**Kick-off: AC servo motor for feed axes**

We are to design an AC servo motor with a built-in encoder and a holding brake. The customer builds feed axes for a large machine-tool manufacturer, which reopens the contract every year and counts returned axes against them. They need 20,000 motors a year. Their workshop must be able to exchange a brake or an encoder without taking the rotor out.

The motor runs from a 400 V inverter that gives 3.5 A continuously and 11 A at peak. It must deliver 3.2 N m at standstill, 2.6 N m at 3,000 rpm (0.82 kW) and 10 N m for acceleration, in air of 40 °C and without a fan. Slow feeds must be smooth, so cogging may not exceed 0.05 N m from peak to peak. With its 24 V supply off, the brake must hold 3.2 N m. The drive reads 2,048 sine and cosine periods a turn, an index, commutation signals and the winding's temperature.

Existing machines fix the mounting:
- a 96 mm square flange with an 80 j6 spigot, 3 mm high
- four 7 mm holes on a 100 mm circle, for M6 bolts put in from behind
- a shaft end of 19 k6 x 40 mm with an M6 centre thread; pulley hubs are pushed up to a shoulder in the flange plane

The pulley loads the shaft end with 500 N radially at mid-length and 150 N pushing in. The bearings must last 30,000 hours under that at 3,000 rpm.

The machine's cables end in M23 x 1 plugs, one with six contacts for power and brake, one with seventeen for signals. Each cable must be able to leave over either side of the motor.

Coolant splashes the axis, so we need IP65 with the cables plugged in. The motor may reach 260 mm behind the flange face and 100 mm above the shaft's axis, connectors included, and weigh up to 6.5 kg.

---

**What the pulley and the drive ask**

The pulley's 500 N acts 20 mm ahead of the flange face. With bearing centres 16 and 133 mm behind that face, the front bearing carries 500 x 153 / 117 = 654 N and the rear one 154 N. The drive's current sets the winding: 3.2 N m from 3.5 A needs at least 0.91 N m/A, with the magnets hot. The mounting bolts set the outline, because their heads and key need a channel at each corner.

**The stack is the wall**

The usual layout shrinks the stator into an aluminium tube. Here the bolt channels come within 45 mm of the axis and the slots reach 39.4 mm, which leaves about 5 mm of iron. A 4 mm tube would take most of that. So there is no tube: 130 sheets of 0.5 mm form a 65 mm stack that is itself the body, clamped between two shields by four M5 x 120 screws. Half of a pole's estimated 1.07 mWb then passes the narrowest iron at 0.535 mWb / (65 x 5.2 mm) = 1.6 T.

Tightened to 4.5 N m, the screws clamp with about 18 kN. Friction holds 18 kN x 0.1 x 42 mm = 76 N m against a 10 N m peak. Two 3 mm spring pins at each end centre the stack and carry the earth across. Four laser seams join the sheets, and 0.15 mm of resin and paint closes their edges.

**Six poles and a rotor in three turned packs**

Ferrite magnets give about a third of the flux of NdFeB. The stack would grow from 65 to about 195 mm and the motor to 365 mm, so the magnets are NdFeB shells 3 mm thick. They lie on a 44 mm core under a 0.4 mm glass bandage, which leaves 0.6 mm of air in the 52 mm bore.

Nine coils of 58 turns lie in 18 slots, three in series for each phase. That gives 3 phases x 3 pole pairs x 174 turns x 1.07 mWb x 0.96 / √2 = 1.14 N m/A, where 0.96 is the share that the skew leaves. I estimate 1.06 hot, so standstill takes 3.0 A and the peak 9.4 A. At 3,000 rpm a phase makes 1.14 x 314 / 3 = 119 V, well within a 400 V supply.

Eighteen slots against six poles cog 18 times a turn. Skewed slots would hinder drawing in the coils, so the rotor is skewed instead. It has three packs of 43 sheets, each turned 6.7 degrees against the last, which cancels the 18th and 36th orders. The magnets' 49 degree arc is chosen against the 54th.

The packs are shrunk on the shaft with 0.015 to 0.088 mm of interference. Brass discs at both ends take the balancing holes.

**Keeping the stack's length out of the brake gap**

The holding brake is a bought permanent-magnet unit of 4 N m with a 0.25 mm gap. If the front bearing located the shaft, the stack's ±0.25 mm would reach that gap, more than the ±0.2 mm that the shims cover. The 68 mm of aluminium between would add 68 x 12e-6 x 80 K = 0.07 mm when hot.

So the rear 6203 locates. A keeper plate clamps its outer ring, and the hub nut clamps its inner ring through spacer, shim and brake hub. The front 6204 floats against a 70 N wave washer.

Front life is (12,700 / 654)³ million turns, or 40,700 hours at 3,000 rpm. The rear bearing sees 0.56 x 154 + 1.8 x 220 = 482 N, which gives 43,000 hours.

The pulley's pull bends the C45 shaft hardest at the run-out behind the front bearing, 19.6 mm across: 17,100 N mm / 740 mm³ = 23 MPa. Tripled for the notch, it stays far below C45's 250 MPa or so in fatigue. The fits and the standard shaft end set its diameters, not strength.

**An encoder with its own bearings**

A resolver can't give 2,048 periods a turn, so the encoder is optical, with a reticle 0.2 mm from its glass disc. A disc fixed straight to the motor shaft would bring that shaft's axial play into the gap. The encoder therefore has two 6801 bearings of its own. It sits in a 1:10 taper in the shaft, and a 0.4 mm spring-steel support stops its body from turning.

**Dry room, wet corners**

Body screws pass through the corners of the castings. Each casting therefore has a round sealed room, and its corners are cored separately outside it. The one exception is under the power socket, where the room reaches out to a corner for the leads. Coring the corners also keeps the walls even for the die.

O-rings seal the two rear joints and sealant the stack's faces. The signal socket has an O-ring and the power socket a gasket. The lip seal sits 1.5 mm behind the flange plane, so a hub pushed to the shoulder clears it.

**Leads that part where the motor parts**

Both sockets are bought angled M23 x 1 units, with the 6 and 17 contacts asked for, that swivel through 270 degrees. The phase leads run to splices laced to the winding head. Brake and temperature leads pass a cast window, and each pair has a keyed inline connector. A film guard keeps leads off the turning armature. The encoder's fourteen leads end in a keyed plug.

**Processes at 20,000 a year**

- The four housings are die-cast in A380, drafted 0.5 degrees outside and more inside, then turned at joints and seats. The spigot's 0.019 mm of tolerance takes a last cut with a diamond tool, and gauging.
- Stator and rotor sheets come from progressive dies. The rotor's sheets lock into packs in the die.
- Slot liners, wedges and separators are die-cut from polyester film. Their aramid facing isn't in the model yet.
- The shaft is turned, hardened under the seal and ground.
- Brake, bearings, seal, magnets, sockets and the encoder's optics are bought.

**Assembly, and the way back in**

1. Bearing, keeper and earth lead go into the open rear shield.
2. The wound stator follows, and the power socket is wired while the bore is open.
3. The rotor enters from the front between press centres, then the front shield closes the motor.
4. The brake is fitted and its gap set by a picked shim.
5. The housing, encoder and cover follow.

For repair, the cover comes off and the encoder is unplugged. An M10 x 1 screw forces its taper free. With the housing off, the hub nut releases the brake. The front shield and rotor stay in place. A new brake needs its shim picked again, and a new encoder must be aligned with direct current in the winding.

**Verdicts**

- Standstill and rated torque: to be tested. Copper heat is 3 x 3.0² x 2.6 Ω = 70 W with the winding at about 130 °C; its insulation is class F, for 155 °C, only with aramid-faced films.
- Peak torque and drive current: 3.0 and 9.4 A by calculation; saturation and the magnets' resistance to demagnetising are to be tested.
- Cogging: estimated at 0.04 N m hot, so 0.04 x (1.14 / 1.06)² = 0.046 N m cold, too near the 0.05 allowed. A field calculation must come before release; to be tested.
- Brake: 4 N m rated against 3.2, not shown hot: the maker must give that torque. It holds only, and slips under the motor's peak torque.
- Feedback and temperature signals: met by the disc's 2,048 lines, index and commutation tracks, and a KTY84.
- Spigot: met. Its limits are those of j6, +0.012 and -0.007 mm. A lower limit of -0.009 mm would give the lathe more room, but miss j6 by 0.002 mm. The other flange sizes and the shaft end are met: 96 mm, 7 mm on 100 mm, 19 k6 x 40 mm and M6.
- Hub shoulder: open. It is only 0.4 mm wide, so the chamfer on a hub's bore must stay well below that. The customer must give that chamfer; a larger one needs a wider shoulder.
- Bearing life: met by fatigue rating, about 37,000 hours at the rear bearing with the preload at its highest, 85 N. The grease's life in a hot motor is to be tested.
- Cables to either side: met, at least 110 degrees each way from the motor's axis.
- IP65: to be tested. Sealant and a thin film on the stack are the weak points. The signal foot's set-screw hole bypasses the cover's O-ring and needs sealant.
- Size: met, 235.5 mm behind the flange and 90 mm above the axis.
- Mass: met, 5.4 kg by budget and about 5.7 kg summed over the pieces.
- Brake and encoder exchange with the rotor in place: met.
- 20,000 a year: the processes suit it, but cycle times and stations must be worked out.

One more risk and one trade-off remain. A forward pull on the shaft could narrow the brake gap to about 0.1 mm. The customer must say whether that occurs; if so, the rear bearing needs less play. Rotor sheets have their own strip, so the discs from the stator's bore are scrap.

design.py (build123d, millimetres) builds the pieces and their assembly, and ends with product, the parts list, where each made piece names the folder of its shop programs. Its other words: bodies: what moves as one, the first standing still; joins: how the copies of a body hold; joints: a tree, each at 0 in the pose drawn; holds_by: the pair that keeps a setting, or hand, or load; cables: drawn only; order: each copy with the way it comes from, and how far; show: about six seconds of the product at work; stands: false if it is held, hung or bolted down; mounted: what a wall, door or bench holds; part_of: the larger machine; in_place: wound, tied or threaded where it sits; yearly: how many are made in a year; spec: the ratings, loads, sizes and flows of such a product; drives: what moves each axis; tolerances: datums, sizes and fits that matter, by piece. Part 1 of 3:

FILE: design.py
"""Six-pole AC servo motor, 96 mm flange: 3.2 N m, 3000 rpm, holding brake, optical encoder, two angled M23 sockets.

The motor's own frame has Z along the shaft, rearward from the flange face, and Y up. A size named *_AT is a place along it.
"""

import functools
import math

from build123d import *


# Body
BODY = 96  # across the flats
FLAT = 59  # width of a flat, between two corner channels
STATOR_AT, SHIELD_AT, HOUSING_AT, COVER_AT, END_AT = 37.5, 102.5, 142, 183, 235.5
SHIELD_LENGTH, HOUSING_LENGTH, COVER_LENGTH = HOUSING_AT - SHIELD_AT, COVER_AT - HOUSING_AT, END_AT - COVER_AT
FRONT_CHANNEL_R, CHANNEL_R = 6, 7.5
BEVEL = 1.5  # on the long edges of front shield and stator
EDGE_R = 1.5  # on the long edges of the rear castings
COAT = 0.15  # resin and paint on the stack
SEAM = 0.4  # chamfer at each joint
COVER_END_R = 0.9
TIE = (20, 43)  # place of a tie screw; each set of screws repeats by quarter turns
HOUSING_SCREW, COVER_SCREW = (-25, 42.5), (25, 42.5)
DOWEL, DOWEL_D, DOWEL_LENGTH, DOWEL_SET = (45, 0), 3, 16, 7  # spring pins: they centre the stack without play and earth it to both shields
DOWEL_WALL, DOWEL_TAPER, DOWEL_SLOT = 0.3, 0.6, 0.36  # ISO 13337
TIE_SEAT_AT, HOUSING_SEAT_AT, COVER_SEAT_AT = 135, 173, 212
TIE_POCKET = (14.8, 25.5, 38.6, 5.2)  # from x, to x, floor, corner radius
HOUSING_POCKET = (-40, -20.5, 37.5, 4.5)
COVER_POCKET = (19, 40, 39, 5.5)
TIE_LENGTH, BODY_SCREW_LENGTH = 120, 40

# Die castings and holes
STOCK = 0.5  # on machined faces
DRAFT, DEEP_DRAFT, CORE_DRAFT, BOSS_DRAFT = 0.5, 1, 1.5, 3
CAST_R = 1.5
LEAD_IN = 0.5
RIB = 2.2
ROOM_D, RIB_TO = 84.4, 42.5  # the round room in each casting
CORNER_RING_R, CORNER_WALL, CORNER_R = 44, 1.5, 3.3  # each corner is cored outside the sealed room; the screws' pockets show some mouths
SEAT_FLOOR, THREAD_FLOOR, CORED_HOLE_STOCK = 5.5, 7, 0.25  # metal under a screw's head, and for its thread
SOCKET_BAY = (-22.5, 41.5)  # under the power socket the room reaches out to this corner instead
SOCKET_RIB_R, SOCKET_RIB_Y, SOCKET_RIB_AT = 3, 43.3, 112  # two ribs keep its screws' holes blind
RELIEF_PIN, RELIEF_PIN_D = (-15, 43.7), 4  # cores the housing beside each screw's pocket
SOCKET_CORNER, SOCKET_CORNER_D = (23.8, 42.3), 9  # a round core leaves the signal socket's thread its wall
CLEARANCE = {2.5: 2.9, 3: 3.4, 4: 4.5, 5: 5.5}
PITCH = {2.5: 0.45, 3: 0.5, 4: 0.7, 5: 0.8, 6: 1, 10: 1, 15: 1, 16: 1.5}
TAP_DRILL = {2.5: 2.05, 3: 2.5, 4: 3.3, 5: 4.2, 6: 5, 10: 9, 16: 14.5}
DOWEL_DRILL, DOWEL_DRILLED = 2.85, 8.5
BODY_THREAD, BOSS_THREAD = (4, 12.5, 15), (4, 8.5, 10.5)  # size, tapped depth, drilled depth
FLANGE_THREAD, BOARD_THREAD, END_THREAD = (2.5, 4.7, 5.4), (2.5, 6, 7.5), (6, 16, 20)

# Flange FF100 of IEC 60072, shaft end 19 k6 x 40 of DIN 748
FLANGE_T, FLANGE_CORNERS = 9.5, 121
SPIGOT_D, SPIGOT_H = 80, 3
BOLT_CIRCLE, BOLT_HOLE = 100, 7
FLANGE_ROOT_R = 0.8  # leaves a flat seat of 10 for the head of an ISO 4762 M6
FACE_RECESS, FACE_RECESS_AT = (42, 73), 2.5  # ring inside the spigot
FACE_POCKET_AT, SPIGOT_LAND, BOLT_PAD = 4, 2.5, 11  # eight pockets beside the bolts' pads
TIE_THREAD_FROM, TIE_THREAD_AT, FRONT_CORNER_WALL = 15.5, 24, 2
END_D, END_LENGTH, END_CHAMFER = 19, 40, 0.8
SEAL_LEAD_IN = (0.1, 0.4)  # breaks the edge of the square shoulder in the flange plane
CENTRE_D = 8.5  # mouth of the centre hole

# Front bearing, which floats against a wave washer
FRONT_BEARING = (20, 47, 14, 28.6, 8)  # 6204: bore, outside, width, over the inner ring, ball
FRONT_BEARING_AT = 9
WAVE = (39.5, 46.5, 0.5, 1.7)  # bore, outside, strip, fitted height; free height 3.3: 70 N of preload, 55 to 85 N as the stack's length strays
WAVE_AT, COLLAR_AT = FRONT_BEARING_AT - WAVE[3], FRONT_BEARING_AT + FRONT_BEARING[2]
FRONT_WALL_AT, FRONT_RIB_AT, FRONT_RIB_ANGLE, FRONT_HUB_AT, FRONT_HUB_D = 6, 16, 90, 21.5, 53
HUB_NOSE_D, HUB_NOSE_AT = 50, 17.5  # the hub narrows, to stay 3 mm from the winding head
SEAL_OD, SEAL_W, SEAL_AT, SEAL_STOP_D = 30, 5, 1.5, 28.4  # behind the shaft's shoulder, so that a hub on the shaft end clears seal and shield

# Rear shield and its bearing, which locates the shaft beside the brake and the encoder
REAR_BEARING = (17, 40, 12, 24.4, 6.75)  # 6203
REAR_BEARING_AT = 127
SPACER_AT = REAR_BEARING_AT + REAR_BEARING[2]
KEEPER_T, KEEPER_BORE, KEEPER_D, KEEPER_CIRCLE, KEEPER_EAR_R = 2, 33, 46, 51, 5
KEEPER_THREAD, KEEPER_SCREW_LENGTH, KEEPER_SINK_D, KEEPER_BOSS_D, KEEPER_ANGLE = (3, 7, 8), 8, 6.72, 7, 60
KEEPER_PINCH = 0.15  # the outer ring stands proud by more than its width strays; the keeper's ears spring down onto their bosses
REAR_HUB_AT, REAR_HUB_D, REAR_WALL_AT, REAR_RIB_AT, SHAFT_WAY_D = REAR_BEARING_AT + KEEPER_PINCH, 47, 138.5, 131, 33
BOSS_D, BOSS_AT = 8, 128
EARTH_CIRCLE, EARTH_ANGLE, EARTH_AT, EARTH_FACE_D = 64, 210, 133, 12  # the lug's seat is spot-faced and stays bare
WINDOW_R, WINDOW_W, WINDOW_ANGLE, WINDOW_ARC = 32, 10, 100, 26  # in the wall under the power socket: leads pass it with their plugs on
LUG_T, LUG_W, LUG_REACH, LUG_TUBE = 1.6, 8, 14, 4.2
LOCK_WASHER_D, LOCK_WASHER_T = 7, 1.2  # DIN 7980 M4

# Pilots of the two rear joints
PILOT_D, PILOT_BORE, PILOT_H, PILOT_PLAY = 85, 78, 5.5, 0.06
PILOT_RING, GROOVE_D, GROOVE_W, GROOVE_FROM = (82, 1.5), 82.6, 2, 1.5
COVER_WALL, COVER_CORNER_FLOOR = 2.5, 8.5
HOUSING_WALL, HOUSING_WAY, WAY_CORNER_R, NOTCH_FROM, NOTCH_ANGLE = 4.5, 59, 36.9, -2, 75

# Stator
SHEET_T, SHEETS, SLOTS, POLES = 0.5, 130, 18, 6
STACK, MIDDLE_AT, SLOT_PITCH = SHEETS * SHEET_T, (STATOR_AT + SHIELD_AT) / 2, 360 / SLOTS
BORE_D, TOOTH_W, SLOT_MOUTH, SLOT_FROM, SLOT_TO, SLOT_R = 52, 4.2, 2, 27.2, 39.4, 2
WELD_Y, WELD_R, WELD_DEPTH = 42, 1, 0.5  # four grooves for the laser seams that join the sheets
FILM, LINER_PROUD, WEDGE_T, WEDGE_LAP, WEDGE_R = 0.25, 3, 0.35, 3.5, 0.9  # 3 mm of creepage from wire to iron, at the ends and along the slot
COILS, COIL_SPAN = SLOTS // 2, 360 / POLES
NECK, HEAD_W, HEAD_H, HEAD_BEND, HEAD_TURN = (LINER_PROUD + 0.1, 5.5), 4.5, 10, 5.5, 27  # each head passes outside one neighbour and inside the other
HEAD_RADII = (37.7, 29.7)
HEAD_TOP = NECK[1] + HEAD_BEND + HEAD_H / 2
SEPARATOR_ARC, SEPARATOR_TAIL, SEPARATOR_PROUD = 29, HEAD_BEND + HEAD_H / 2, 1
SEPARATOR_H = HEAD_TOP + SEPARATOR_PROUD - NECK[1]
TAPE_T, TAPE_W, TAPE_R, TAPE_FLAT, TAPE_TURN = 0.25, 19, 40.9, 39.4, -5  # drawn round the nine coils of a head, between them and the shield
CORD_W, CORD_T, LACING = 1.5, 0.4, (28.35, 38.95, -0.7)  # inside of a loop: from radius, to radius, and its floor from the top of the coils' necks
SENSOR_D, SENSOR_LENGTH, SPLICE_D, SPLICE_LENGTH = 2.6, 8, 3, 8
TIERS, SPLICE_ANGLE, STAR_ANGLE = (30.5, 33.6, 36.7), 150, 90  # on the rear head each phase runs on a circle of its own
RESIN_FILM = 0.3

# Rotor
CORE_D, CORE_BORE, CORE_RIB_W, CORE_RIB_H, CORE_HOLE, CORE_HOLE_CIRCLE = 44, 24, 3.9, 1, 6.5, 34
SHEET_BORE = 23.96  # as punched; the widest that the die gives is still tight on the shaft
PACKS, PACK_SHEETS = 3, 43
INTERLOCK_D, INTERLOCK_H, INTERLOCK_FIT = 2, 0.25, 0.01  # half-sheared pegs, each pressed into the pit of the next sheet
PACK = PACK_SHEETS * SHEET_T
CORE_AT, SKEW = MIDDLE_AT - PACKS * PACK / 2, SLOT_PITCH / PACKS
MAGNET_T, MAGNET_ARC, BANDAGE_T, DISC_T = 3, 49, 0.4, 2.5  # the skew cancels the cogging at 18 and 36 a turn, the magnets' arc that at 54
ROTOR_D = CORE_D + 2 * MAGNET_T

# Holding brake
BRAKE_D, BRAKE_BODY, BRAKE_BORE, BRAKE_GAP, BRAKE_EAR_T = 60, 20, 26, 0.25, 3
BRAKE_CIRCLE, BRAKE_ANGLE, ARMATURE_D = 68, 30, 57
HUB_AT, HUB_END_AT, HUB_D = 155, 170, 24
KEY_W, KEY_LENGTH, KEY_DEPTH, KEY_AT = 5, 10, 3, 161  # DIN 6885 A
SHIM_D, SHIM_T = 21, 0.5  # DIN 988; 0.3 to 0.7 in steps of 0.05, picked by the depth from the pole face to the spacer
SHIM_AT = HUB_AT - SHIM_T
HUB_SPACER, SPACER_LEAD_IN = (17, 22, SHIM_AT - SPACER_AT), 0.3  # bore, outside, length
NUT_D, NUT_T, NUT_FACE_D, NUT_SLOT = 25, 5, 21, (4, 2)  # DIN 981 KM2; it clamps hub, shim, spacer and the bearing's inner ring against the shaft's shoulder
GUARD_T, GUARD_AT, GUARD_LENGTH, GUARD_ANGLE, GUARD_ARC = 0.5, 150, 27, 95, 90

# Inline connectors of brake and temperature sensor
INLINE, INLINE_NOSE, INLINE_MATED = (7, 5, 13), (5.4, 3.4, 5), 16
BRAKE_INLINE_AT, BRAKE_INLINE_ANGLE, SENSOR_INLINE_AT = 148, 125, 192

# Shaft behind the flange
COLLAR_D, WAIST_D, NECK_D, TAIL_D, TAIL_AT, CORE_SEAT_END_AT = 26, 21, 16.9, 15, 182, 107
NECK_END_AT, RELIEF_AT, RELIEF_W, RELIEF_D = SHIM_AT - 1, 167.5, 2, 13.4  # the tail is threaded M15 x 1 from this relief on
BEARING_FIT, CORE_FIT, HUB_PLAY = 0.01, 0.04, 0.02
UNDERCUT_W, UNDERCUT_DEPTH = 1.3, 0.2
TAPER_D, TAPER, TAPER_DEPTH, TAIL_THREAD = 9.25, 0.1, 12, (5, 23, 26)  # the 1:10 taper of 56 mm motor encoders
CIRCLIPS = {12: (11.5, 1, 3.3, 1.8, 1.7, 3.4, 3.3)}  # DIN 471
CIRCLIP_PLAY = 0.1

# Encoder
ENCODER_D, ENCODER_AT, ENCODER_FLOOR_AT, ENCODER_ROOM_D, ENCODER_HUB_D = 57, 185.5, 188, 50.5, 26.5
ENCODER_BEARING, ENCODER_BEARINGS_AT, ENCODER_STOP_D = (12, 21, 5, 14.9, 2.4), (186.5, 197), 18.4  # 6801
ENCODER_WAVE = (18.2, 20.8, 0.2, 0.8)  # free height 1.7: 10 N of preload on the pair
ENCODER_HUB_AT, ENCODER_LEAD_IN, BOND_PLAY = ENCODER_BEARINGS_AT[1] + ENCODER_BEARING[2], 0.4, 0.03
JOURNAL_AT, SHOULDER_D, TABLE_D, TABLE_AT, TAPER_SEATED = 184, 14.5, 19.5, 203.5, 11
RUN_OUT_D, RUN_OUT_W = 11.8, 0.9  # for the wheel that grinds the journal
ENCODER_SPACER = (12.1, SHOULDER_D, ENCODER_BEARINGS_AT[1] - ENCODER_BEARINGS_AT[0] - ENCODER_BEARING[2])
CENTRAL_SEAT_AT, CENTRAL_LENGTH = 196, 35
JACK_THREAD, JACK_DEPTH = 10, 7.5  # an M10 x 1 screw, turned in against the head of the central screw, slackened two turns, forces the taper off
SETTING_SLOT = (2, 1)  # width and depth; a tubular key turns the shaft by it in the loose taper
CODE_DISC_D, CODE_DISC_BORE, CODE_DISC_T, CODE_DISC_AT, TRACK_R = 38, 13, 1, 205.5, 16.5
CENTRING_ROOM = 0.2  # the disc is pushed true on its table; its bore doesn't locate it
LENS_D, LENS_T, LENS_R, LENS_FOCUS, LENS_AT = 6, 2.5, 5.2, 8.5, 201.5  # the lamp's 0.05 mm spot lies in the focus: the beam spreads 0.3 degrees
LAMP_CAN, LAMP_RIM, LAMP_SPOT, LAMP_LEG, LAMP_PITCH = (4.7, 3), (5.4, 0.4), 1, 2, 2.54  # TO-46
LAMP_ANGLE, LAMP_AT, LAMP_BOSS_D, LAMP_BOSS_AT, LAMP_WELL, LAMP_WELL_AT = 195, LENS_AT - LENS_FOCUS - LAMP_SPOT, 8.8, 203.5, 3.6, 188.5
LAMP_SEAT_D, LENS_SEAT_D = 5.5, 6.1
ARRAY_W, ARRAY_T, RETICLE_T = 5, 0.9, 0.4  # the reticle's grating stands 0.2 over the disc's
BOARD_D, BOARD_HOLE, BOARD_T, BOARD_AT, BOARD_CIRCLE, BOARD_ANGLE, BOARD_BOSS_D = 53, 14, 1.6, 208, 46, 135, 5.6
BOARD_TOP_AT = BOARD_AT + BOARD_T
CAP_AT, CAP_END_AT, CAP_WALL, CAP_SEAT_D, CAP_WELL_D, CAP_HOLE = 204, 216, 1.4, 54, 5.6, 13
CAP_STEP_AT = CAP_AT - 0.5  # the cap's skirt stays clear of the body's step, so that its screws clamp the board
HEADER, HEADER_R, PLUG_H, PLUG_PITCH = (16, 5, 6.5), 14, 9, 2  # 2 x 7 contacts
HEADER_FLOOR, POST, POST_H, CONTACT_W = 1.5, 0.5, 5.2, 1.3
SUPPORT_T, SUPPORT_BORE, SUPPORT_RING_D, SUPPORT_INNER, SUPPORT_OUTER, SUPPORT_EAR_R = 0.4, 22, 39, 49, 67, 3.8
LEAF_W, SPOKE_W = 1, 4
SUPPORT_SETTING = 6  # slots in the ears turn the encoder 5 degrees either way, to trim the commutation
WASHER = (3.2, 7, 0.5)  # ISO 7089 M3
PAD_D, PAD_BOSS_AT, PAD_THREAD = 7, 195, (3, 6.5, 8)
PAD_AT = COVER_AT + SUPPORT_T

# Angled M23 x 1 sockets; their heights count from the milled seat
SEAT_Y = 47.4
POWER_AT, POWER_X, POWER_HEADING, POWER_FOOT, POWER_REACH = 125.5, -10, 74, 6.5, 43
SIGNAL_AT, SIGNAL_X, SIGNAL_HEADING, SIGNAL_FOOT, SIGNAL_REACH = 167, 10, -100, 3.5, 39.5
TOWER_D, TOWER_H, TOWER_DRAFT, TOWER_BORE, BARREL_Z = 26.8, 36, 0.8, 20, 20.5
BARREL_ROOT_D, BARREL_COLLAR_D, BARREL_THREAD_D, BARREL_BORE, BARREL_BLEND = 22, 24.5, 23, 18, 1
CLAMP_R, CLAMP_BOSS_D, CLAMP_BOSS = 15, 7, (3.5, 13)
SOCKET_FLANGE, SOCKET_HOLES, SOCKET_FLANGE_T, GASKET_T, LEAD_WAY_D = 26.5, 21.5, 3.2, 0.8, 14
BUSH_BORE, BUSH_COLLAR_D, BUSH_LENGTH = 11.8, 17, 8
FOOT_D, FOOT_THREAD, FOOT_STUB, FOOT_RING = 28, 16, 7, (20, 1.5)
FOOT_LOCK, FOOT_LOCK_THREAD, FOOT_LOCK_LENGTH, DOG_D, DOG_LENGTH = (SIGNAL_X, 44.4), (3, 9, 10.5), 8, 2, 1.5  # a set screw under the cover pins the foot's stub
FOOT_KEY = 14  # hexagon in the foot's swivel pin, to tighten it by
TAB_W, TAB_R, POWER_TAB, SIGNAL_TAB = 3, 16.5, (256, 9), (11, 5.5)  # heading and height of the tab on each foot
INSERT_LENGTH, INSERT_SUNK, PIN_PROUD, PIN_TAIL = 14, 12, 8, 3
POWER_PIN_D, SIGNAL_PIN_D = 2, 1
POWER_SWIVEL, SIGNAL_SWIVEL = (-190, 80), (-190, 80)
DUST_CAP_D, DUST_CAP_RIM_D, DUST_CAP_LENGTH, DUST_CAP_END = 26, 28.5, 20, 1.5

# Labels, blank
LABEL_T = 0.1
RATING_LABEL, RATING_PLACE = (29, 42), (73, -3)  # size; along the motor and across the flat
LABEL_FILM, LABEL_FILM_R, LABEL_FILM_T = (36, 49), 2, 0.05
WARNING_LABEL, WARNING_SLANT, NEAR_WARNING_PLACE = (31, 26), 16, (79, -9.5)
FAR_WARNING_PLACE = (HOUSING_AT, -2)  # it lies across the seam
DOT_D, DOT_PLACE = 21, (17, -4)

BOTTOM = (Align.CENTER, Align.CENTER, Align.MIN)


def tan(angle):
    return math.tan(math.radians(angle))


def polar(radius, angle):
    return radius * math.cos(math.radians(angle)), radius * math.sin(math.radians(angle))


def around(point, count=4):
    """A point and its copies at even turns about the axis."""
    return [polar(math.hypot(*point), math.degrees(math.atan2(point[1], point[0])) + 360 * k / count) for k in range(count)]


def level(z, down=False):
    """The plane square to the shaft at z; a hole drilled from it runs against its normal."""
    return Plane((0, 0, z), x_dir=(1, 0, 0), z_dir=(0, 0, -1 if down else 1))


def spots(points, z, down=False):
    return [Pos(x, y) * level(z, down).location for x, y in points]


def section(points, rounded=(), radius=CAST_R):
    """Half section through (radius, z) points, to be revolved about Z; the corners listed by index are rounded."""
    with BuildSketch(Plane.XZ) as half:
        Polygon(*points, align=None)
        if rounded:
            fillet([half.vertices().sort_by_distance(points[k])[0] for k in rounded], radius)
    return half.sketch


@functools.cache
def blind_hole(d, depth, drill, drilled):
    """A tapped or reamed hole below z = 0, with its drill's run-on and point."""
    with BuildPart() as hole:
        revolve(section([(0, 0), (d / 2, 0), (d / 2, -depth), (drill / 2, -depth), (drill / 2, -drilled), (0, -drilled - drill / 2 / tan(59))]), Axis.Z)
    return hole.part


def tapped(d, depth, drilled):
    return blind_hole(d, depth, TAP_DRILL[d], drilled)


def drafted(sketch, start, end, angle, radius=0):
    """A body or core that narrows from start to end, where its edge is rounded."""
    with BuildPart() as body:
        with BuildSketch(Plane.XY.offset(start)):
            add(sketch)
        extrude(amount=end - start)
        draft(body.faces().filter_by(Plane.XY, reverse=True), level(start, down=end < start), angle)
        if radius:
            fillet(body.edges().group_by(Axis.Z)[-1 if end > start else 0], radius)
    return body.part


def boss(d, height):
    """A round boss on z = 0, d across at its top, with a rounded root."""
    root = d / 2 + height * tan(BOSS_DRAFT)
    with BuildPart() as body:
        revolve(section([(0, -1), (root + 1.1, -1), (root + 1.1, 0), (root, 0), (d / 2, height), (0, height)], [3], 1), Axis.Z)
    return body.part


def rib(start, end, height):
    """A drafted rib on z = 0, along x."""
    with BuildPart() as body:
        with BuildSketch(Plane.YZ.offset(start)):
            Trapezoid(RIB + 2 * height * tan(BOSS_DRAFT), height, 90 - BOSS_DRAFT, align=(Align.CENTER, Align.MIN))
        extrude(amount=end - start)
    return body.part


BOLTS = around(polar(BOLT_CIRCLE / 2, 45))
TIES, HOUSING_SCREWS, COVER_SCREWS, DOWELS = around(TIE), around(HOUSING_SCREW), around(COVER_SCREW), around(DOWEL, 2)
SPARE_TIES = around((-TIE[0], TIE[1]))
KEEPER_SCREWS = around(polar(KEEPER_CIRCLE / 2, KEEPER_ANGLE), 3)
BRAKE_SCREWS = around(polar(BRAKE_CIRCLE / 2, BRAKE_ANGLE), 3)
CORE_HOLES, INTERLOCKS = around(polar(CORE_HOLE_CIRCLE / 2, 180 / POLES), POLES), around((CORE_HOLE_CIRCLE / 2, 0), 3)
EARTH = polar(EARTH_CIRCLE / 2, EARTH_ANGLE)
SUPPORT_SCREWS, PADS = around((SUPPORT_OUTER / 2, 0), 2), around((0, SUPPORT_INNER / 2), 2)
BOARD_SCREWS = around(polar(BOARD_CIRCLE / 2, BOARD_ANGLE), 3)
FLANGE_SCREWS = around((SOCKET_HOLES / 2, SOCKET_HOLES / 2))


# ---------------------------------------------------------------- Castings


def body_outline(bevelled=False, inset=0):
    """The body's cross: four flats, with a channel at each corner for the mounting screws and their key."""
    with BuildSketch() as outline:
        Rectangle(BODY - 2 * inset, FLAT - 2 * inset)
        Rectangle(FLAT - 2 * inset, BODY - 2 * inset)
        fillet(outline.vertices().sort_by_distance((0, 0, 0))[:4], CHANNEL_R + inset)
        corners = outline.vertices().sort_by_distance((0, 0, 0))[-8:]
        chamfer(corners, BEVEL) if bevelled else fillet(corners, EDGE_R)
    return outline.sketch


def room_outline(socket_bay=False):
    with BuildSketch() as room:
        Circle(ROOM_D / 2)
        if socket_bay:
            Rectangle(-SOCKET_BAY[0], SOCKET_BAY[1], align=(Align.MAX, Align.MIN))
            fillet(room.vertices().filter_by_position(Axis.X, -BODY, -1), 1.8)
    return room.sketch


def corner_cores(screws, start, end, wall=CORNER_WALL):
    """A three-sided core in the corner of each of the screws."""
    top = BODY / 2 - wall
    tip = Vector(math.sqrt((CORNER_RING_R + CORNER_R) ** 2 - (top - CORNER_R) ** 2), top - CORNER_R)
    with BuildSketch() as corner:
        Rectangle(FLAT / 2 - wall, top, align=Align.MIN)
        Circle(CORNER_RING_R, mode=Mode.SUBTRACT)
        Polygon((0, 0), tip, (tip.X, BODY), (0, BODY), align=None, mode=Mode.SUBTRACT)
        fillet(corner.vertices().group_by(Axis.X)[-1], CORNER_R)
        with Locations(tip):
            Circle(CORNER_R)
    core = drafted(corner.sketch, start, end, DEEP_DRAFT, CAST_R / 2)
    if screws[0][0] < 0:
        core = core.mirror(Plane.YZ)
    return [core.rotate(Axis.Z, turn) for turn in range(0, 360, 90)]


def core_pins(points, drill, start, end):
    """Tapered pins that core holes for a drill to size."""
    with BuildSketch() as root:
        Circle(drill / 2 - CORED_HOLE_STOCK)
    pin = drafted(root.sketch, start, end, CORE_DRAFT if abs(end - start) < 3 * drill else DEEP_DRAFT)
    return [Pos(point) * pin for point in points]


def pocket_outline(left, right, floor, radius):
    with BuildSketch() as outline:
        with Locations((left, floor)):
            RectangleRounded(right - left, BODY / 4, radius, align=Align.MIN)
    return outline.sketch


def screw_pocket(pocket, seat, end):
    """The pocket for one screw's head, from its seat rearward."""
    return drafted(pocket_outline(*pocket), seat, end, -1)


def cast_pilot(face):
    """The pilot ring on a rear face, with its stock."""
    inner, outer, top, lean = PILOT_BORE / 2 - 0.3, PILOT_D / 2 + 0.3, face + PILOT_H + STOCK, PILOT_H * tan(BOSS_DRAFT)
    return section([(inner - lean, face + STOCK), (outer + lean, face + STOCK), (outer, top), (inner, top)])


def turned_pilot(face):
    """What the lathe takes from a rear face: it leaves the pilot, its lead-ins and its O-ring groove."""
    inner, outer, top, groove = PILOT_BORE / 2, (PILOT_D - PILOT_PLAY) / 2, face + PILOT_H, face + GROOVE_FROM
    return section([(0, face), (inner, face), (inner, top - LEAD_IN), (inner + LEAD_IN, top), (outer - LEAD_IN, top), (outer, top - LEAD_IN),
                    (outer, groove + GROOVE_W), (GROOVE_D / 2, groove + GROOVE_W), (GROOVE_D / 2, groove), (outer, groove), (outer, face),
                    (BODY, face), (BODY, top + 1), (0, top + 1)])


PILOT_SEAT = [(PILOT_D / 2 + LEAD_IN, 0), (PILOT_D / 2, 1.2), (PILOT_D / 2, PILOT_H + 0.5), (PILOT_D / 2 - 1, PILOT_H + 1.5)]


def turned_pilot_seat():
    """What the lathe takes from a front face: the joint, and the bore for the pilot with a shallow lead-in for its O-ring."""
    return section([(0, -1), (BODY, -1), (BODY, 0), *PILOT_SEAT, (0, PILOT_SEAT[-1][1])])


def flange_outline():
    with BuildSketch() as outline:
        Rectangle(BODY, BODY)
        Circle(FLANGE_CORNERS / 2, mode=Mode.INTERSECT)
        fillet(outline.vertices(), EDGE_R)
    return outline.sketch


def face_pockets():
    """Cores that keep the flange's walls even; a pad stays round each bolt."""
    with BuildSketch() as pocket:
        with Locations((FLAT / 6, 0)):
            Rectangle(BODY / 2, BODY / 2 - CORNER_WALL, align=Align.MIN)
        with Locations(Rot(Z=45) * Pos(0, BOLT_PAD / 2)):
            Rectangle(2 * BODY, BODY, align=(Align.CENTER, Align.MAX), mode=Mode.SUBTRACT)
        Circle(SPIGOT_D / 2 + SPIGOT_LAND, mode=Mode.SUBTRACT)
        fillet(pocket.vertices(), CAST_R)
    core = drafted(pocket.sketch, -STOCK, FACE_POCKET_AT, DEEP_DRAFT)
    return [side.rotate(Axis.Z, turn) for side in (core, core.mirror(Plane.YZ)) for turn in range(0, 360, 90)]


def joint_edge(part):
    """The outer edge of the joint face at z = 0."""
    return part.faces().filter_by(Plane.XY).filter_by_position(Axis.Z, -0.01, 0.01).sort_by(SortBy.AREA)[-1].outer_wire().edges()


def front_face_cores():
    return face_pockets() + core_pins(BOLTS, BOLT_HOLE, -STOCK, FLANGE_T) + corner_cores(TIES, -STOCK, TIE_THREAD_FROM) + core_pins(TIES, TAP_DRILL[5], TIE_THREAD_FROM, TIE_THREAD_AT)


@functools.cache
def front_shield_casting():
    end, hub, nose, lean = STATOR_AT + STOCK, FRONT_HUB_AT + STOCK, -SPIGOT_H - STOCK, tan(BOSS_DRAFT)
    with BuildSketch() as channel:
        with Locations((FLAT / 2, FLAT / 2)):
            RectangleRounded(BODY / 3, BODY / 3, FRONT_CHANNEL_R, align=Align.MIN)
    with BuildSketch() as bevels:
        with Locations((FLAT / 2, BODY / 2), (BODY / 2, FLAT / 2)):
            RegularPolygon(BEVEL, 4)
    with BuildPart() as casting:
        add(drafted(flange_outline(), -STOCK, end, DRAFT))
        with BuildPart(mode=Mode.PRIVATE) as corner:
            add(drafted(channel.sketch, FLANGE_T, end + 1, -DRAFT))
            fillet(corner.edges().group_by(Axis.Z)[0], FLANGE_ROOT_R)
            add([drafted(bevel, FLANGE_T + CAST_R, end + 1, -DRAFT) for bevel in bevels.faces()])
        with PolarLocations(0, 4):
            add(corner.part, mode=Mode.SUBTRACT)
        chamfer(casting.edges().group_by(Axis.Z)[-1], SEAM + STOCK)
        # Spigot, and the recess inside it round the seal's hub
        revolve(section([(0, nose), (SPIGOT_D / 2 + STOCK, nose), (SPIGOT_D / 2 + STOCK - nose * lean, 0), (0, 0)]), Axis.Z)
        inner, outer, slope = FACE_RECESS[0] / 2, FACE_RECESS[1] / 2, (FACE_RECESS_AT - nose) * tan(5)
        revolve(section([(0, nose), (outer + slope, nose), (outer, FACE_RECESS_AT), (inner, FACE_RECESS_AT), (inner - slope, SEAL_AT - STOCK), (0, SEAL_AT - STOCK)], [2, 3]), Axis.Z, mode=Mode.SUBTRACT)
        # Winding room, bearing hub and ribs
        add(drafted(room_outline(), end, FRONT_WALL_AT, CORE_DRAFT, CAST_R), mode=Mode.SUBTRACT)
        add(corner_cores(TIES, end, TIE_THREAD_AT, FRONT_CORNER_WALL) + corner_cores(SPARE_TIES, end, 2 * FACE_POCKET_AT, FRONT_CORNER_WALL) + front_face_cores(), mode=Mode.SUBTRACT)
        with Locations((0, 0, FRONT_WALL_AT)):
            add(boss(FRONT_HUB_D, HUB_NOSE_AT - FRONT_WALL_AT))
            with PolarLocations(0, 6, FRONT_RIB_ANGLE):
                add(rib(FRONT_HUB_D / 2 - 1, RIB_TO, FRONT_RIB_AT - FRONT_WALL_AT))
        with Locations((0, 0, HUB_NOSE_AT)):
            Cone(FRONT_HUB_D / 2, HUB_NOSE_D / 2, hub - HUB_NOSE_AT, align=BOTTOM)
        # Cored bore
        seal, stop, seat = SEAL_OD / 2 - 0.3, SEAL_STOP_D / 2 - STOCK, FRONT_BEARING[1] / 2 - 0.3
        revolve(section([(0, nose), (seal, nose), (seal - 0.3, SEAL_AT + SEAL_W - STOCK), (stop - 0.2, SEAL_AT + SEAL_W - STOCK), (stop, WAVE_AT + STOCK),
                         (seat - 0.5, WAVE_AT + STOCK), (seat, hub), (0, hub)]), Axis.Z, mode=Mode.SUBTRACT)
    return casting.part


FRONT_SEAT = [(FRONT_BEARING[1] / 2 + LEAD_IN, FRONT_HUB_AT), (FRONT_BEARING[1] / 2, FRONT_HUB_AT - LEAD_IN), (FRONT_BEARING[1] / 2, WAVE_AT), (SEAL_STOP_D / 2, WAVE_AT)]
SEAL_SEAT = [(SEAL_OD / 2 + 0.3, SEAL_AT), (SEAL_OD / 2, SEAL_AT + 0.8), (SEAL_OD / 2, SEAL_AT + SEAL_W), (SEAL_STOP_D / 2, SEAL_AT + SEAL_W)]
SPIGOT = [(SPIGOT_D / 2 - LEAD_IN, -SPIGOT_H), (SPIGOT_D / 2, LEAD_IN - SPIGOT_H), (SPIGOT_D / 2, 0)]


def make_front_shield():
    with BuildPart() as shield:
        add(front_shield_casting())
        # Turned: flange face, spigot, seal seat, bearing seat, hub face and stator joint
        revolve(section([(0, -5), (BODY, -5), (BODY, 0), *SPIGOT[::-1], (FACE_RECESS[0] / 2, -SPIGOT_H), (FACE_RECESS[0] / 2, SEAL_AT), *SEAL_SEAT, *FRONT_SEAT[::-1], (FRONT_HUB_D / 2, FRONT_HUB_AT),
                         (FRONT_HUB_D / 2, STATOR_AT), (BODY, STATOR_AT), (BODY, STATOR_AT + 1), (0, STATOR_AT + 1)]), Axis.Z, mode=Mode.SUBTRACT)
        chamfer(joint_edge(shield), SEAM)
        with Locations(spots(BOLTS, 0, down=True)):
            Hole(BOLT_HOLE / 2, FLANGE_T + 1)
        with Locations(spots(TIES, 0, down=True)):
            Hole(5 / 2, TIE_THREAD_AT + 1)  # M5, through
        with Locations(spots(DOWELS, STATOR_AT)):
            add(blind_hole(DOWEL_D, DOWEL_SET, DOWEL_DRILL, DOWEL_DRILLED), mode=Mode.SUBTRACT)
    return shield.part


def rear_shield_cores():
    return [drafted(room_outline(socket_bay=True), -STOCK, REAR_WALL_AT - SHIELD_AT, CORE_DRAFT, CAST_R / 2),
            *corner_cores(TIES, -STOCK, TIE_SEAT_AT - SHIELD_AT - SEAT_FLOOR), *corner_cores(HOUSING_SCREWS, -STOCK, SHIELD_LENGTH - THREAD_FLOOR)[1:]]


def lead_window():
    """The core for the window in the rear shield's wall; it flares to both sides, so that no lead meets a sharp edge."""
    front, back = REAR_WALL_AT - SHIELD_AT, SHIELD_LENGTH + STOCK
    with BuildLine() as middle:
        CenterArc((0, 0), WINDOW_R, WINDOW_ANGLE - WINDOW_ARC / 2, WINDOW_ARC)
    with BuildSketch() as outline:
        SlotArc(middle.edge(), WINDOW_W)
    return [drafted(outline.sketch, (front + back) / 2, face, -20) for face in (front, back)]


@functools.cache
def rear_shield_casting():
    end, wall, hub, floor = SHIELD_LENGTH + STOCK, REAR_WALL_AT - SHIELD_AT, REAR_HUB_AT - SHIELD_AT - STOCK, SPACER_AT - SHIELD_AT - STOCK
    seats, ribs = TIE_SEAT_AT - SHIELD_AT, REAR_WALL_AT + 1 - SOCKET_RIB_AT
    with BuildPart() as casting:
        add(drafted(body_outline(), -STOCK, end, DRAFT))
        chamfer(casting.edges().group_by(Axis.Z)[-1], SEAM + STOCK)
        revolve(cast_pilot(SHIELD_LENGTH), Axis.Z)
        with PolarLocations(0, 4):
            add(screw_pocket(TIE_POCKET, seats, end + PILOT_H + 1), mode=Mode.SUBTRACT)
        # Winding room, corners, ribs under the socket, and cored holes
        add(rear_shield_cores(), mode=Mode.SUBTRACT)
        with Locations(spots([(POWER_X + side * SOCKET_HOLES / 2, SOCKET_RIB_Y) for side in (-1, 1)], wall + 1, down=True)):
            Cone(SOCKET_RIB_R + ribs * tan(CORE_DRAFT), SOCKET_RIB_R, ribs, align=BOTTOM)
        add(core_pins(TIES, CLEARANCE[5], seats, seats - SEAT_FLOOR) + core_pins(HOUSING_SCREWS, TAP_DRILL[4], end, SHIELD_LENGTH - THREAD_FLOOR), mode=Mode.SUBTRACT)
        # Bearing hub, ribs, and bosses for keeper, brake and earth
        with Locations(level(wall, down=True)):
            add(boss(REAR_HUB_D, wall - hub))
        with Locations([Rot(Z=turn) * level(wall, down=True).location for turn in (30, 150, 270, 330)]):
            add(rib(REAR_HUB_D / 2 - 1, RIB_TO, REAR_WALL_AT - REAR_RIB_AT))
        with Locations(Rot(Z=EARTH_ANGLE) * level(wall, down=True).location):
            add(rib(REAR_HUB_D / 2 - 1, RIB_TO, REAR_WALL_AT - EARTH_AT - STOCK))
        with Locations(spots(KEEPER_SCREWS, wall, down=True)):
            add(boss(KEEPER_BOSS_D, wall - hub))
        with Locations(spots(BRAKE_SCREWS, wall, down=True)):
            add(boss(BOSS_D, REAR_WALL_AT - BOSS_AT))
        with Locations(spots([EARTH], wall, down=True)):
            add(boss(BOSS_D, REAR_WALL_AT - EARTH_AT + STOCK))
        add(lead_window(), mode=Mode.SUBTRACT)
        # Cored bore
        seat, way = REAR_BEARING[1] / 2 - 0.3, SHAFT_WAY_D / 2 - STOCK
        revolve(section([(0, hub), (seat, hub), (seat - 0.5, floor), (way, floor), (way - 0.3, end), (0, end)]), Axis.Z, mode=Mode.SUBTRACT)
    return casting.part


REAR_SEAT = [(r, at - SHIELD_AT) for r, at in [(REAR_BEARING[1] / 2 + LEAD_IN, REAR_HUB_AT), (REAR_BEARING[1] / 2, REAR_HUB_AT + LEAD_IN), (REAR_BEARING[1] / 2, SPACER_AT),
                                               (SHAFT_WAY_D / 2, SPACER_AT), (SHAFT_WAY_D / 2, HOUSING_AT + 1)]]
HUB_FACE_D = KEEPER_CIRCLE + KEEPER_BOSS_D + 2


def socket_seat(x, z):
    """The plane of a socket's seat on the top flat."""
    return Plane((x, SEAT_Y, z), x_dir=(0, 0, -1), z_dir=(0, 1, 0))


def flange_seat_outline():
    with BuildSketch() as outline:
        RectangleRounded(SOCKET_FLANGE + 1, SOCKET_FLANGE + 1, 3.5)
    return outline.sketch


def make_rear_shield():
    seat = socket_seat(POWER_X, POWER_AT - SHIELD_AT)
    with BuildPart() as shield:
        add(rear_shield_casting())
        # Turned: stator joint, hub face and bearing seat; then the rear face with its pilot
        revolve(section([(0, -1), (BODY, -1), (BODY, 0), (HUB_FACE_D / 2, 0), (HUB_FACE_D / 2, REAR_SEAT[0][1]), *REAR_SEAT, (0, REAR_SEAT[-1][1])]), Axis.Z, mode=Mode.SUBTRACT)
        revolve(turned_pilot(SHIELD_LENGTH), Axis.Z, mode=Mode.SUBTRACT)
        chamfer(joint_edge(shield), SEAM)
        with Locations(spots(TIES, 0, down=True)):
            Hole(CLEARANCE[5] / 2, SHIELD_LENGTH)
        with Locations(spots(DOWELS, 0, down=True)):
            add(blind_hole(DOWEL_D, DOWEL_SET, DOWEL_DRILL, DOWEL_DRILLED), mode=Mode.SUBTRACT)
        with Locations(spots(KEEPER_SCREWS, REAR_HUB_AT - SHIELD_AT, down=True)):
            add(tapped(*KEEPER_THREAD), mode=Mode.SUBTRACT)
        with Locations(spots([EARTH], EARTH_AT - SHIELD_AT - 1, down=True)):
            CounterBoreHole(4 / 2, EARTH_FACE_D / 2, 1, SHIELD_LENGTH)  # M4, through
        with Locations(spots(HOUSING_SCREWS, SHIELD_LENGTH)):
            add(tapped(*BODY_THREAD), mode=Mode.SUBTRACT)
        with Locations(spots(BRAKE_SCREWS, SHIELD_LENGTH)):
            add(tapped(*BOSS_THREAD), mode=Mode.SUBTRACT)
        # Seat of the power socket
        with BuildSketch(seat):
            add(flange_seat_outline())
        extrude(amount=1, mode=Mode.SUBTRACT)
        with Locations(seat):
            Hole(LEAD_WAY_D / 2, SEAT_Y / 4)
            with Locations(FLANGE_SCREWS):
                add(tapped(*FLANGE_THREAD), mode=Mode.SUBTRACT)
    return shield.part


def housing_cores():
    threads = HOUSING_LENGTH - THREAD_FLOOR
    return [drafted(room_outline(), -STOCK, HOUSING_LENGTH - HOUSING_WALL, DEEP_DRAFT, CAST_R),
            *corner_cores(HOUSING_SCREWS, -STOCK, HOUSING_SEAT_AT - HOUSING_AT - SEAT_FLOOR), *corner_cores(COVER_SCREWS, -STOCK, threads)[1:],
            *core_pins([SOCKET_CORNER], SOCKET_CORNER_D, -STOCK, threads)]


@functools.cache
def housing_casting():
    end, wall, seats = HOUSING_LENGTH + STOCK, HOUSING_LENGTH - HOUSING_WALL, HOUSING_SEAT_AT - HOUSING_AT
    with BuildSketch() as way:  # clears the torque support's leaves, with a notch for the encoder's harness
        Rectangle(HOUSING_WAY, HOUSING_WAY)
        with Locations((NOTCH_FROM, 0)):
            Rectangle(HOUSING_WAY / 2 - NOTCH_FROM, BODY / 2, align=Align.MIN)
        with Locations(Rot(Z=180)):
            Circle(WAY_CORNER_R, mode=Mode.INTERSECT)
        fillet(way.vertices(), CAST_R)
    with BuildPart() as casting:
        add(drafted(body_outline(), -STOCK, end, DRAFT))
        chamfer(casting.edges().group_by(Axis.Z)[-1], SEAM + STOCK)
        with PolarLocations(0, 4):
            add(screw_pocket(HOUSING_POCKET, seats, end + 1), mode=Mode.SUBTRACT)
        revolve(cast_pilot(HOUSING_LENGTH), Axis.Z)
        add(housing_cores(), mode=Mode.SUBTRACT)
        add(core_pins(HOUSING_SCREWS, CLEARANCE[4], seats, seats - SEAT_FLOOR) + core_pins(COVER_SCREWS, TAP_DRILL[4], end, HOUSING_LENGTH - THREAD_FLOOR), mode=Mode.SUBTRACT)
        add(core_pins(around(RELIEF_PIN), RELIEF_PIN_D, end, seats + 1) + core_pins([(-RELIEF_PIN[0], RELIEF_PIN[1])], RELIEF_PIN_D, end, wall - 1.5), mode=Mode.SUBTRACT)
        add(drafted(way.sketch, wall, end, BOSS_DRAFT), mode=Mode.SUBTRACT)
    return casting.part


def make_intermediate_housing():
    with BuildPart() as housing:
        add(housing_casting())
        revolve(turned_pilot_seat(), Axis.Z, mode=Mode.SUBTRACT)
        revolve(turned_pilot(HOUSING_LENGTH), Axis.Z, mode=Mode.SUBTRACT)
        chamfer(joint_edge(housing), SEAM)
        with Locations(spots(HOUSING_SCREWS, 0, down=True)):
            Hole(CLEARANCE[4] / 2, HOUSING_LENGTH)
        with Locations(spots(COVER_SCREWS, HOUSING_LENGTH)):
            add(tapped(*BODY_THREAD), mode=Mode.SUBTRACT)
        with Locations(spots(SUPPORT_SCREWS, HOUSING_LENGTH)):
            Hole(3 / 2, HOUSING_WALL + 1)  # M3, through
        with Locations(spots([FOOT_LOCK], HOUSING_LENGTH)):
            add(tapped(*FOOT_LOCK_THREAD), mode=Mode.SUBTRACT)
        with Locations(socket_seat(SIGNAL_X, SIGNAL_AT - HOUSING_AT).offset(1)):
            CounterBoreHole(FOOT_THREAD / 2, FOOT_D / 2 + 0.5, 1, SEAT_Y / 3)  # M16 x 1.5 for the signal socket
    return housing.part


def cover_cores():
    return [drafted(room_outline(), -STOCK, COVER_LENGTH - COVER_WALL, DEEP_DRAFT, CAST_R),
            *corner_cores(COVER_SCREWS, -STOCK, COVER_SEAT_AT - COVER_AT - SEAT_FLOOR), *corner_cores(HOUSING_SCREWS, -STOCK, COVER_LENGTH - COVER_CORNER_FLOOR)]


@functools.cache
def cover_casting():
    seats = COVER_SEAT_AT - COVER_AT
    with BuildSketch() as recessed:  # behind the screws' seats
        add(body_outline())
        with PolarLocations(0, 4):
            add(pocket_outline(*COVER_POCKET), mode=Mode.SUBTRACT)
        lips = around((COVER_POCKET[0], BODY / 2)) + around((FLAT / 2, COVER_POCKET[2]))
        fillet([recessed.vertices().sort_by_distance(lip)[0] for lip in lips], EDGE_R)
    with BuildPart() as casting:
        add(drafted(recessed.sketch, -STOCK, COVER_LENGTH, DRAFT, COVER_END_R))
        add(drafted(body_outline(), -STOCK, seats, DRAFT))
        add(cover_cores() + core_pins(COVER_SCREWS, CLEARANCE[4], seats, seats - SEAT_FLOOR), mode=Mode.SUBTRACT)
    return casting.part


def make_rear_cover():
    with BuildPart() as cover:
        add(cover_casting())
        revolve(turned_pilot_seat(), Axis.Z, mode=Mode.SUBTRACT)
        chamfer(joint_edge(cover), SEAM)
        with Locations(spots(COVER_SCREWS, 0, down=True)):
            Hole(CLEARANCE[4] / 2, COVER_LENGTH)
    return cover.part


# ---------------------------------------------------------------- Stator


def slot_half_width(radius, inset=0):
    """Between parallel teeth."""
    return radius * tan(SLOT_PITCH / 2) - (TOOTH_W / 2 + inset) / math.cos(math.radians(SLOT_PITCH / 2))


def slot_outline(inset, start):
    """The body of the slot on +X, from radius start outward, with its flanks and floor moved in by inset."""
    end = SLOT_TO - inset
    with BuildSketch() as slot:
        Polygon((start, -slot_half_width(start, inset)), (end, -slot_half_width(end, inset)), (end, slot_half_width(end, inset)), (start, slot_half_width(start, inset)), align=None)
        fillet(slot.vertices().group_by(Axis.X)[-1], SLOT_R - inset)
    return slot.sketch


def slot_punch():
    """A whole slot, with its mouth open to the bore."""
    with BuildSketch() as slot:
        add(slot_outline(0, SLOT_FROM))
        with Locations((BORE_D / 2 - 1, 0)):
            Rectangle(SLOT_FROM - BORE_D / 2 + 2, SLOT_MOUTH, align=(Align.MIN, Align.CENTER))
    return slot.sketch


def sheet_outline():
    with BuildSketch() as outline:
        add(body_outline(bevelled=True, inset=COAT))
        with GridLocations(FLAT + 2 * (WELD_R - WELD_DEPTH - COAT), 2 * WELD_Y, 2, 2):
            Circle(WELD_R, mode=Mode.SUBTRACT)
    return outline.sketch


def make_stator_sheet():
    with BuildPart() as sheet:
        with BuildSketch():
            add(sheet_outline())
            Circle(BORE_D / 2, mode=Mode.SUBTRACT)
            with PolarLocations(0, SLOTS):
                add(slot_punch(), mode=Mode.SUBTRACT)
            with Locations(TIES + SPARE_TIES):  # a sheet fits either way up, which evens out the strip's wedge
                Circle(CLEARANCE[5] / 2, mode=Mode.SUBTRACT)
            with Locations(DOWELS):  # for the stacking pins, and then the dowels
                Circle(DOWEL_D / 2, mode=Mode.SUBTRACT)
        extrude(amount=SHEET_T)
    return sheet.part


def make_stack_coat():
    """There is no housing round the stack: one film of resin and paint closes the edges of its sheets."""
    with BuildPart() as coat:
        with BuildSketch():
            add(body_outline(bevelled=True))
            add(sheet_outline(), mode=Mode.SUBTRACT)
        extrude(amount=STACK)
    return coat.part


def make_slot_liner():
    with BuildPart() as liner:
        with BuildSketch():
            add(slot_outline(0, SLOT_FROM))
            add(slot_outline(FILM, SLOT_FROM - 1), mode=Mode.SUBTRACT)
        extrude(amount=STACK / 2 + LINER_PROUD, both=True)
    return liner.part

def make_slot_wedge():
    """A channel that shuts the slot's mouth; its legs lap the inside of the liner."""
    with BuildSketch() as inside:
        add(slot_outline(FILM + WEDGE_T, SLOT_FROM + WEDGE_T))
        fillet(inside.vertices().group_by(Axis.X)[0], WEDGE_R - WEDGE_T)
    with BuildPart() as wedge:
        with BuildSketch() as channel:
            add(slot_outline(FILM, SLOT_FROM))
            fillet(channel.vertices().group_by(Axis.X)[0], WEDGE_R)
            add(inside.sketch, mode=Mode.SUBTRACT)
            Rectangle(2 * (SLOT_FROM + WEDGE_LAP), BORE_D, mode=Mode.INTERSECT)
        extrude(amount=STACK / 2 + LINER_PROUD, both=True)
    return wedge.part


def make_impregnation():
    # The resin in the slots' mouths and on the teeth's ends; most of it lies between the wires, within the coils' solids
    with BuildSketch() as tips:
        Circle(SLOT_FROM)
        Circle(BORE_D / 2 + RESIN_FILM, mode=Mode.SUBTRACT)
    with BuildPart() as resin:
        with BuildSketch():
            with PolarLocations(SLOT_FROM, SLOTS):
                Rectangle(SLOT_FROM - BORE_D / 2 - RESIN_FILM, SLOT_MOUTH, align=(Align.MAX, Align.CENTER))
        extrude(amount=STACK)
        with BuildSketch(Plane.XY.offset(-RESIN_FILM), Plane.XY.offset(STACK)):
            add(tips.sketch)
        extrude(amount=RESIN_FILM)
    return resin.part


def head_arc():
    """A winding head in plan: where it leaves its first slot and its heading there, and the centre and radius of its bow."""
    start, end = Vector(HEAD_RADII[0], 0), Vector(polar(HEAD_RADII[1], COIL_SPAN))
    heading = (end - start).normalized().rotate(Axis.Z, -HEAD_TURN)
    radius = ((end - start).length / 2 - HEAD_BEND * math.cos(math.radians(HEAD_TURN))) / math.sin(math.radians(HEAD_TURN))
    return start, heading, start + heading * HEAD_BEND + heading.rotate(Axis.Z, 90) * radius, radius


def make_coil():
    # 58 turns over three slot pitches give 1.14 N m/A and fill two thirds of a head; they are drawn as one solid bundle
    start, heading, centre, _ = head_arc()
    rise = Vector(0, 0, STACK / 2 + NECK[1])
    with BuildPart() as head:
        with BuildSketch(Plane(start + rise, x_dir=heading)):
            RectangleRounded(HEAD_H, HEAD_W, 0.4 * HEAD_W)
        revolve(axis=Axis(start + rise + heading * HEAD_BEND, heading.rotate(Axis.Z, 90)), revolution_arc=90)
        with BuildSketch(Plane(start + rise + (heading + Vector(0, 0, 1)) * HEAD_BEND, x_dir=(0, 0, 1), z_dir=heading)):
            RectangleRounded(HEAD_H, HEAD_W, 0.4 * HEAD_W)
        revolve(axis=Axis(centre, (0, 0, 1)), revolution_arc=HEAD_TURN)
        mirror(about=Plane(centre, z_dir=heading.rotate(Axis.Z, HEAD_TURN)))
    with BuildSketch(Plane.XY.offset(STACK / 2 + NECK[0])) as side:
        add(slot_outline(FILM, SLOT_FROM + WEDGE_T))
        fillet(side.vertices().group_by(Axis.X)[0], 1)
    with BuildPart() as coil:
        add(head.part)
        for foot, turn in zip(head.faces().group_by(Axis.Z)[0].sort_by(Axis.Y), (0, COIL_SPAN)):
            mouth = side.sketch.face().rotate(Axis.Z, turn)
            loft([mouth, foot], ruled=True)
            extrude(mouth, STACK / 2 + NECK[0], dir=(0, 0, -1))
        mirror(about=Plane.XY)
        with Locations(Rot(Z=0), Rot(Z=COIL_SPAN)):
            add(make_slot_wedge(), mode=Mode.SUBTRACT)
    return coil.part


def make_phase_separator():
    """Lies on the outside of a head's bow and runs on past its bend, all the way that the next coil lies beside it."""
    radius = head_arc()[3] + (HEAD_W + FILM) / 2
    with BuildSketch(Plane.XZ) as strip:
        with Locations((radius, 0)):
            Rectangle(FILM, SEPARATOR_H)
    with BuildPart() as separator:
        revolve(strip.sketch, Axis.Z, SEPARATOR_ARC)
        extrude(strip.sketch, SEPARATOR_TAIL, dir=(0, -1, 0))
    return separator.part


def make_head_tape():
    with BuildSketch() as head:
        RegularPolygon(TAPE_FLAT, COILS, major_radius=False)
        Circle(TAPE_R, mode=Mode.INTERSECT)
    with BuildPart() as tape:
        with BuildSketch():
            RegularPolygon(TAPE_FLAT + TAPE_T, COILS, major_radius=False)
            Circle(TAPE_R + TAPE_T, mode=Mode.INTERSECT)
            add(head.sketch, mode=Mode.SUBTRACT)
        extrude(amount=TAPE_W)
    return tape.part


def cord_loop(inner, outer, low, high):
    with BuildPart() as loop:
        with BuildSketch(Plane.XZ):
            with Locations(((inner + outer) / 2, (low + high) / 2)):
                RectangleRounded(outer - inner + 2 * CORD_T, high - low + 2 * CORD_T, 1.4 + CORD_T)
                RectangleRounded(outer - inner, high - low, 1.4, mode=Mode.SUBTRACT)
        extrude(amount=CORD_W / 2, both=True)
    return loop.part


def lacing(height):
    """One cord for a winding head: a loop at each crossing of two coils, and its run from loop to loop."""
    with BuildPart() as cord:
        with BuildSketch(Plane.XY.offset(height)):
            Circle(TIERS[0] + 2)
            Circle(TIERS[0] + 1, mode=Mode.SUBTRACT)
        extrude(amount=CORD_T)
        with PolarLocations(0, COILS, SLOT_PITCH / 2):
            add(cord_loop(*LACING, height))
    return cord.part


def make_lacing():
    return lacing(SEPARATOR_H)


def make_lead_lacing():
    """On the rear head the cord also takes in the links and the phase leads, and ties their splices."""
    with BuildPart() as cord:
        add(lacing(SEPARATOR_H + SPLICE_D))
        for angle, inner, outer in ((SPLICE_ANGLE, TIERS[0], TIERS[-1]), (STAR_ANGLE, TIERS[1], TIERS[1])):
            with Locations(Rot(Z=angle)):
                add(cord_loop(inner - SPLICE_D / 2, outer + SPLICE_D / 2, SEPARATOR_H, SEPARATOR_H + SPLICE_D))
    return cord.part


def sleeve(d, length):
    with BuildPart() as body:
        Cylinder(d / 2, length)
        fillet(body.edges().filter_by(GeomType.CIRCLE), d / 5)
    return body.part


def make_temperature_sensor():
    return sleeve(SENSOR_D, SENSOR_LENGTH)


def make_splice():
    return sleeve(SPLICE_D, SPLICE_LENGTH)


# ---------------------------------------------------------------- Rotor


def circlip_groove(d, start):
    """Profile points of a DIN 471 groove in a seat of diameter d."""
    groove, thick = CIRCLIPS[round(d)][:2]
    return [(d / 2, start), (groove / 2, start), (groove / 2, start + thick + CIRCLIP_PLAY), (d / 2, start + thick + CIRCLIP_PLAY)]


def undercut(d, start):
    """Profile points of the grinding wheel's run-out beside a shoulder."""
    return [(d / 2 - UNDERCUT_DEPTH, start), (d / 2 - UNDERCUT_DEPTH, start + UNDERCUT_W)]


END_SEAT_D, FRONT_SEAT_D, REAR_SEAT_D = END_D + BEARING_FIT, FRONT_BEARING[0] + BEARING_FIT, REAR_BEARING[0] + BEARING_FIT
CORE_SEAT_D, HUB_SEAT_D, COLLAR_END_AT = CORE_BORE + CORE_FIT, TAIL_D - HUB_PLAY, CORE_AT - DISC_T
NOSE = 1.4  # length of the lead-in to the rear bearing's seat; the core's is three times as long
REAR_SEAT_END_AT = SPACER_AT - LEAD_IN
TAPER_BORE = [(TAPER_D / 2 + 0.3, TAIL_AT), ((TAPER_D - LEAD_IN * TAPER) / 2, TAIL_AT - LEAD_IN), ((TAPER_D - TAPER_DEPTH * TAPER) / 2, TAIL_AT - TAPER_DEPTH)]
KEY_FLOOR = Plane((0, TAIL_D / 2 - KEY_DEPTH, KEY_AT), x_dir=(0, 0, 1), z_dir=(0, 1, 0))


def make_shaft():
    end, front, core, rear, tail = END_SEAT_D / 2, FRONT_SEAT_D / 2, CORE_SEAT_D / 2, REAR_SEAT_D / 2, HUB_SEAT_D / 2
    with BuildPart() as shaft:
        revolve(section([
            (0, -END_LENGTH), (end - END_CHAMFER, -END_LENGTH), (end, END_CHAMFER - END_LENGTH), (end, -UNDERCUT_W), *undercut(END_SEAT_D, -UNDERCUT_W),
            (front - SEAL_LEAD_IN[0], 0), (front, SEAL_LEAD_IN[1]), (front, COLLAR_AT - UNDERCUT_W), *undercut(FRONT_SEAT_D, COLLAR_AT - UNDERCUT_W),
            (COLLAR_D / 2, COLLAR_AT), (COLLAR_D / 2, COLLAR_END_AT),
            *undercut(CORE_SEAT_D, COLLAR_END_AT), (core, COLLAR_END_AT + UNDERCUT_W), (core, CORE_SEAT_END_AT), (WAIST_D / 2, CORE_SEAT_END_AT + 3 * NOSE), (WAIST_D / 2, REAR_BEARING_AT),
            *undercut(REAR_SEAT_D, REAR_BEARING_AT), (rear, REAR_BEARING_AT + UNDERCUT_W), (rear, REAR_SEAT_END_AT), (NECK_D / 2, REAR_SEAT_END_AT + NOSE),
            (NECK_D / 2, NECK_END_AT - NOSE), (tail, NECK_END_AT), (tail, RELIEF_AT), (RELIEF_D / 2, RELIEF_AT), (RELIEF_D / 2, RELIEF_AT + RELIEF_W), (tail, RELIEF_AT + RELIEF_W),
            (tail, TAIL_AT - END_CHAMFER), (tail - END_CHAMFER, TAIL_AT), *TAPER_BORE, (0, TAIL_AT - TAPER_DEPTH),
        ]), Axis.Z)
        with Locations(level(-END_LENGTH, down=True)):  # centre hole DIN 332 DR M6
            add(tapped(*END_THREAD), mode=Mode.SUBTRACT)
            CounterSinkHole(END_THREAD[0] / 2, CENTRE_D / 2, END_THREAD[0], 60)
        with Locations(level(TAIL_AT)):
            add(tapped(*TAIL_THREAD), mode=Mode.SUBTRACT)
        with BuildSketch(KEY_FLOOR):
            SlotOverall(KEY_LENGTH, KEY_W)
        extrude(amount=KEY_W, mode=Mode.SUBTRACT)
    return shaft.part


def rotor_blank():
    with BuildPart() as sheet:
        with BuildSketch():
            Circle(CORE_D / 2)
            with PolarLocations(CORE_D / 2, POLES):  # ribs that place the magnets
                Rectangle(2 * CORE_RIB_H, CORE_RIB_W)
            Circle(SHEET_BORE / 2, mode=Mode.SUBTRACT)
            with Locations(CORE_HOLES):  # under the middle of each pole, where little flux passes
                Circle(CORE_HOLE / 2, mode=Mode.SUBTRACT)
        extrude(amount=SHEET_T)
    return sheet.part


def make_rotor_sheet():
    with BuildPart() as sheet:
        add(rotor_blank())
        with Locations(INTERLOCKS):
            Cylinder((INTERLOCK_D + INTERLOCK_FIT) / 2, SHEET_T + INTERLOCK_H, align=BOTTOM)
            Cylinder(INTERLOCK_D / 2, INTERLOCK_H, align=BOTTOM, mode=Mode.SUBTRACT)
    return sheet.part


def make_rotor_end_sheet():
    """Ends a pack: it has holes for the last pegs, and none of its own."""
    with BuildPart() as sheet:
        add(rotor_blank())
        with Locations(INTERLOCKS):
            Hole(INTERLOCK_D / 2)
    return sheet.part


def make_magnet():
    with BuildPart() as magnet:
        with BuildSketch(Plane.XZ.rotated((0, 0, (360 / POLES - MAGNET_ARC) / 2))):
            with Locations(((CORE_D + MAGNET_T) / 2, PACK / 2)):
                Rectangle(MAGNET_T, PACK - 0.2)
        revolve(axis=Axis.Z, revolution_arc=MAGNET_ARC)
    return magnet.part


def ring(bore, outside, length):
    with BuildPart() as body:
        with BuildSketch():
            Circle(outside / 2)
            Circle(bore / 2, mode=Mode.SUBTRACT)
        extrude(amount=length)
    return body.part


def spacer(bore, outside, length):
    with BuildPart() as body:
        add(ring(bore, outside, length))
        chamfer(body.edges().filter_by(GeomType.CIRCLE).group_by(SortBy.RADIUS)[0], SPACER_LEAD_IN)
    return body.part


def make_bandage():
    return ring(ROTOR_D, ROTOR_D + 2 * BANDAGE_T, PACKS * PACK + 2 * DISC_T)
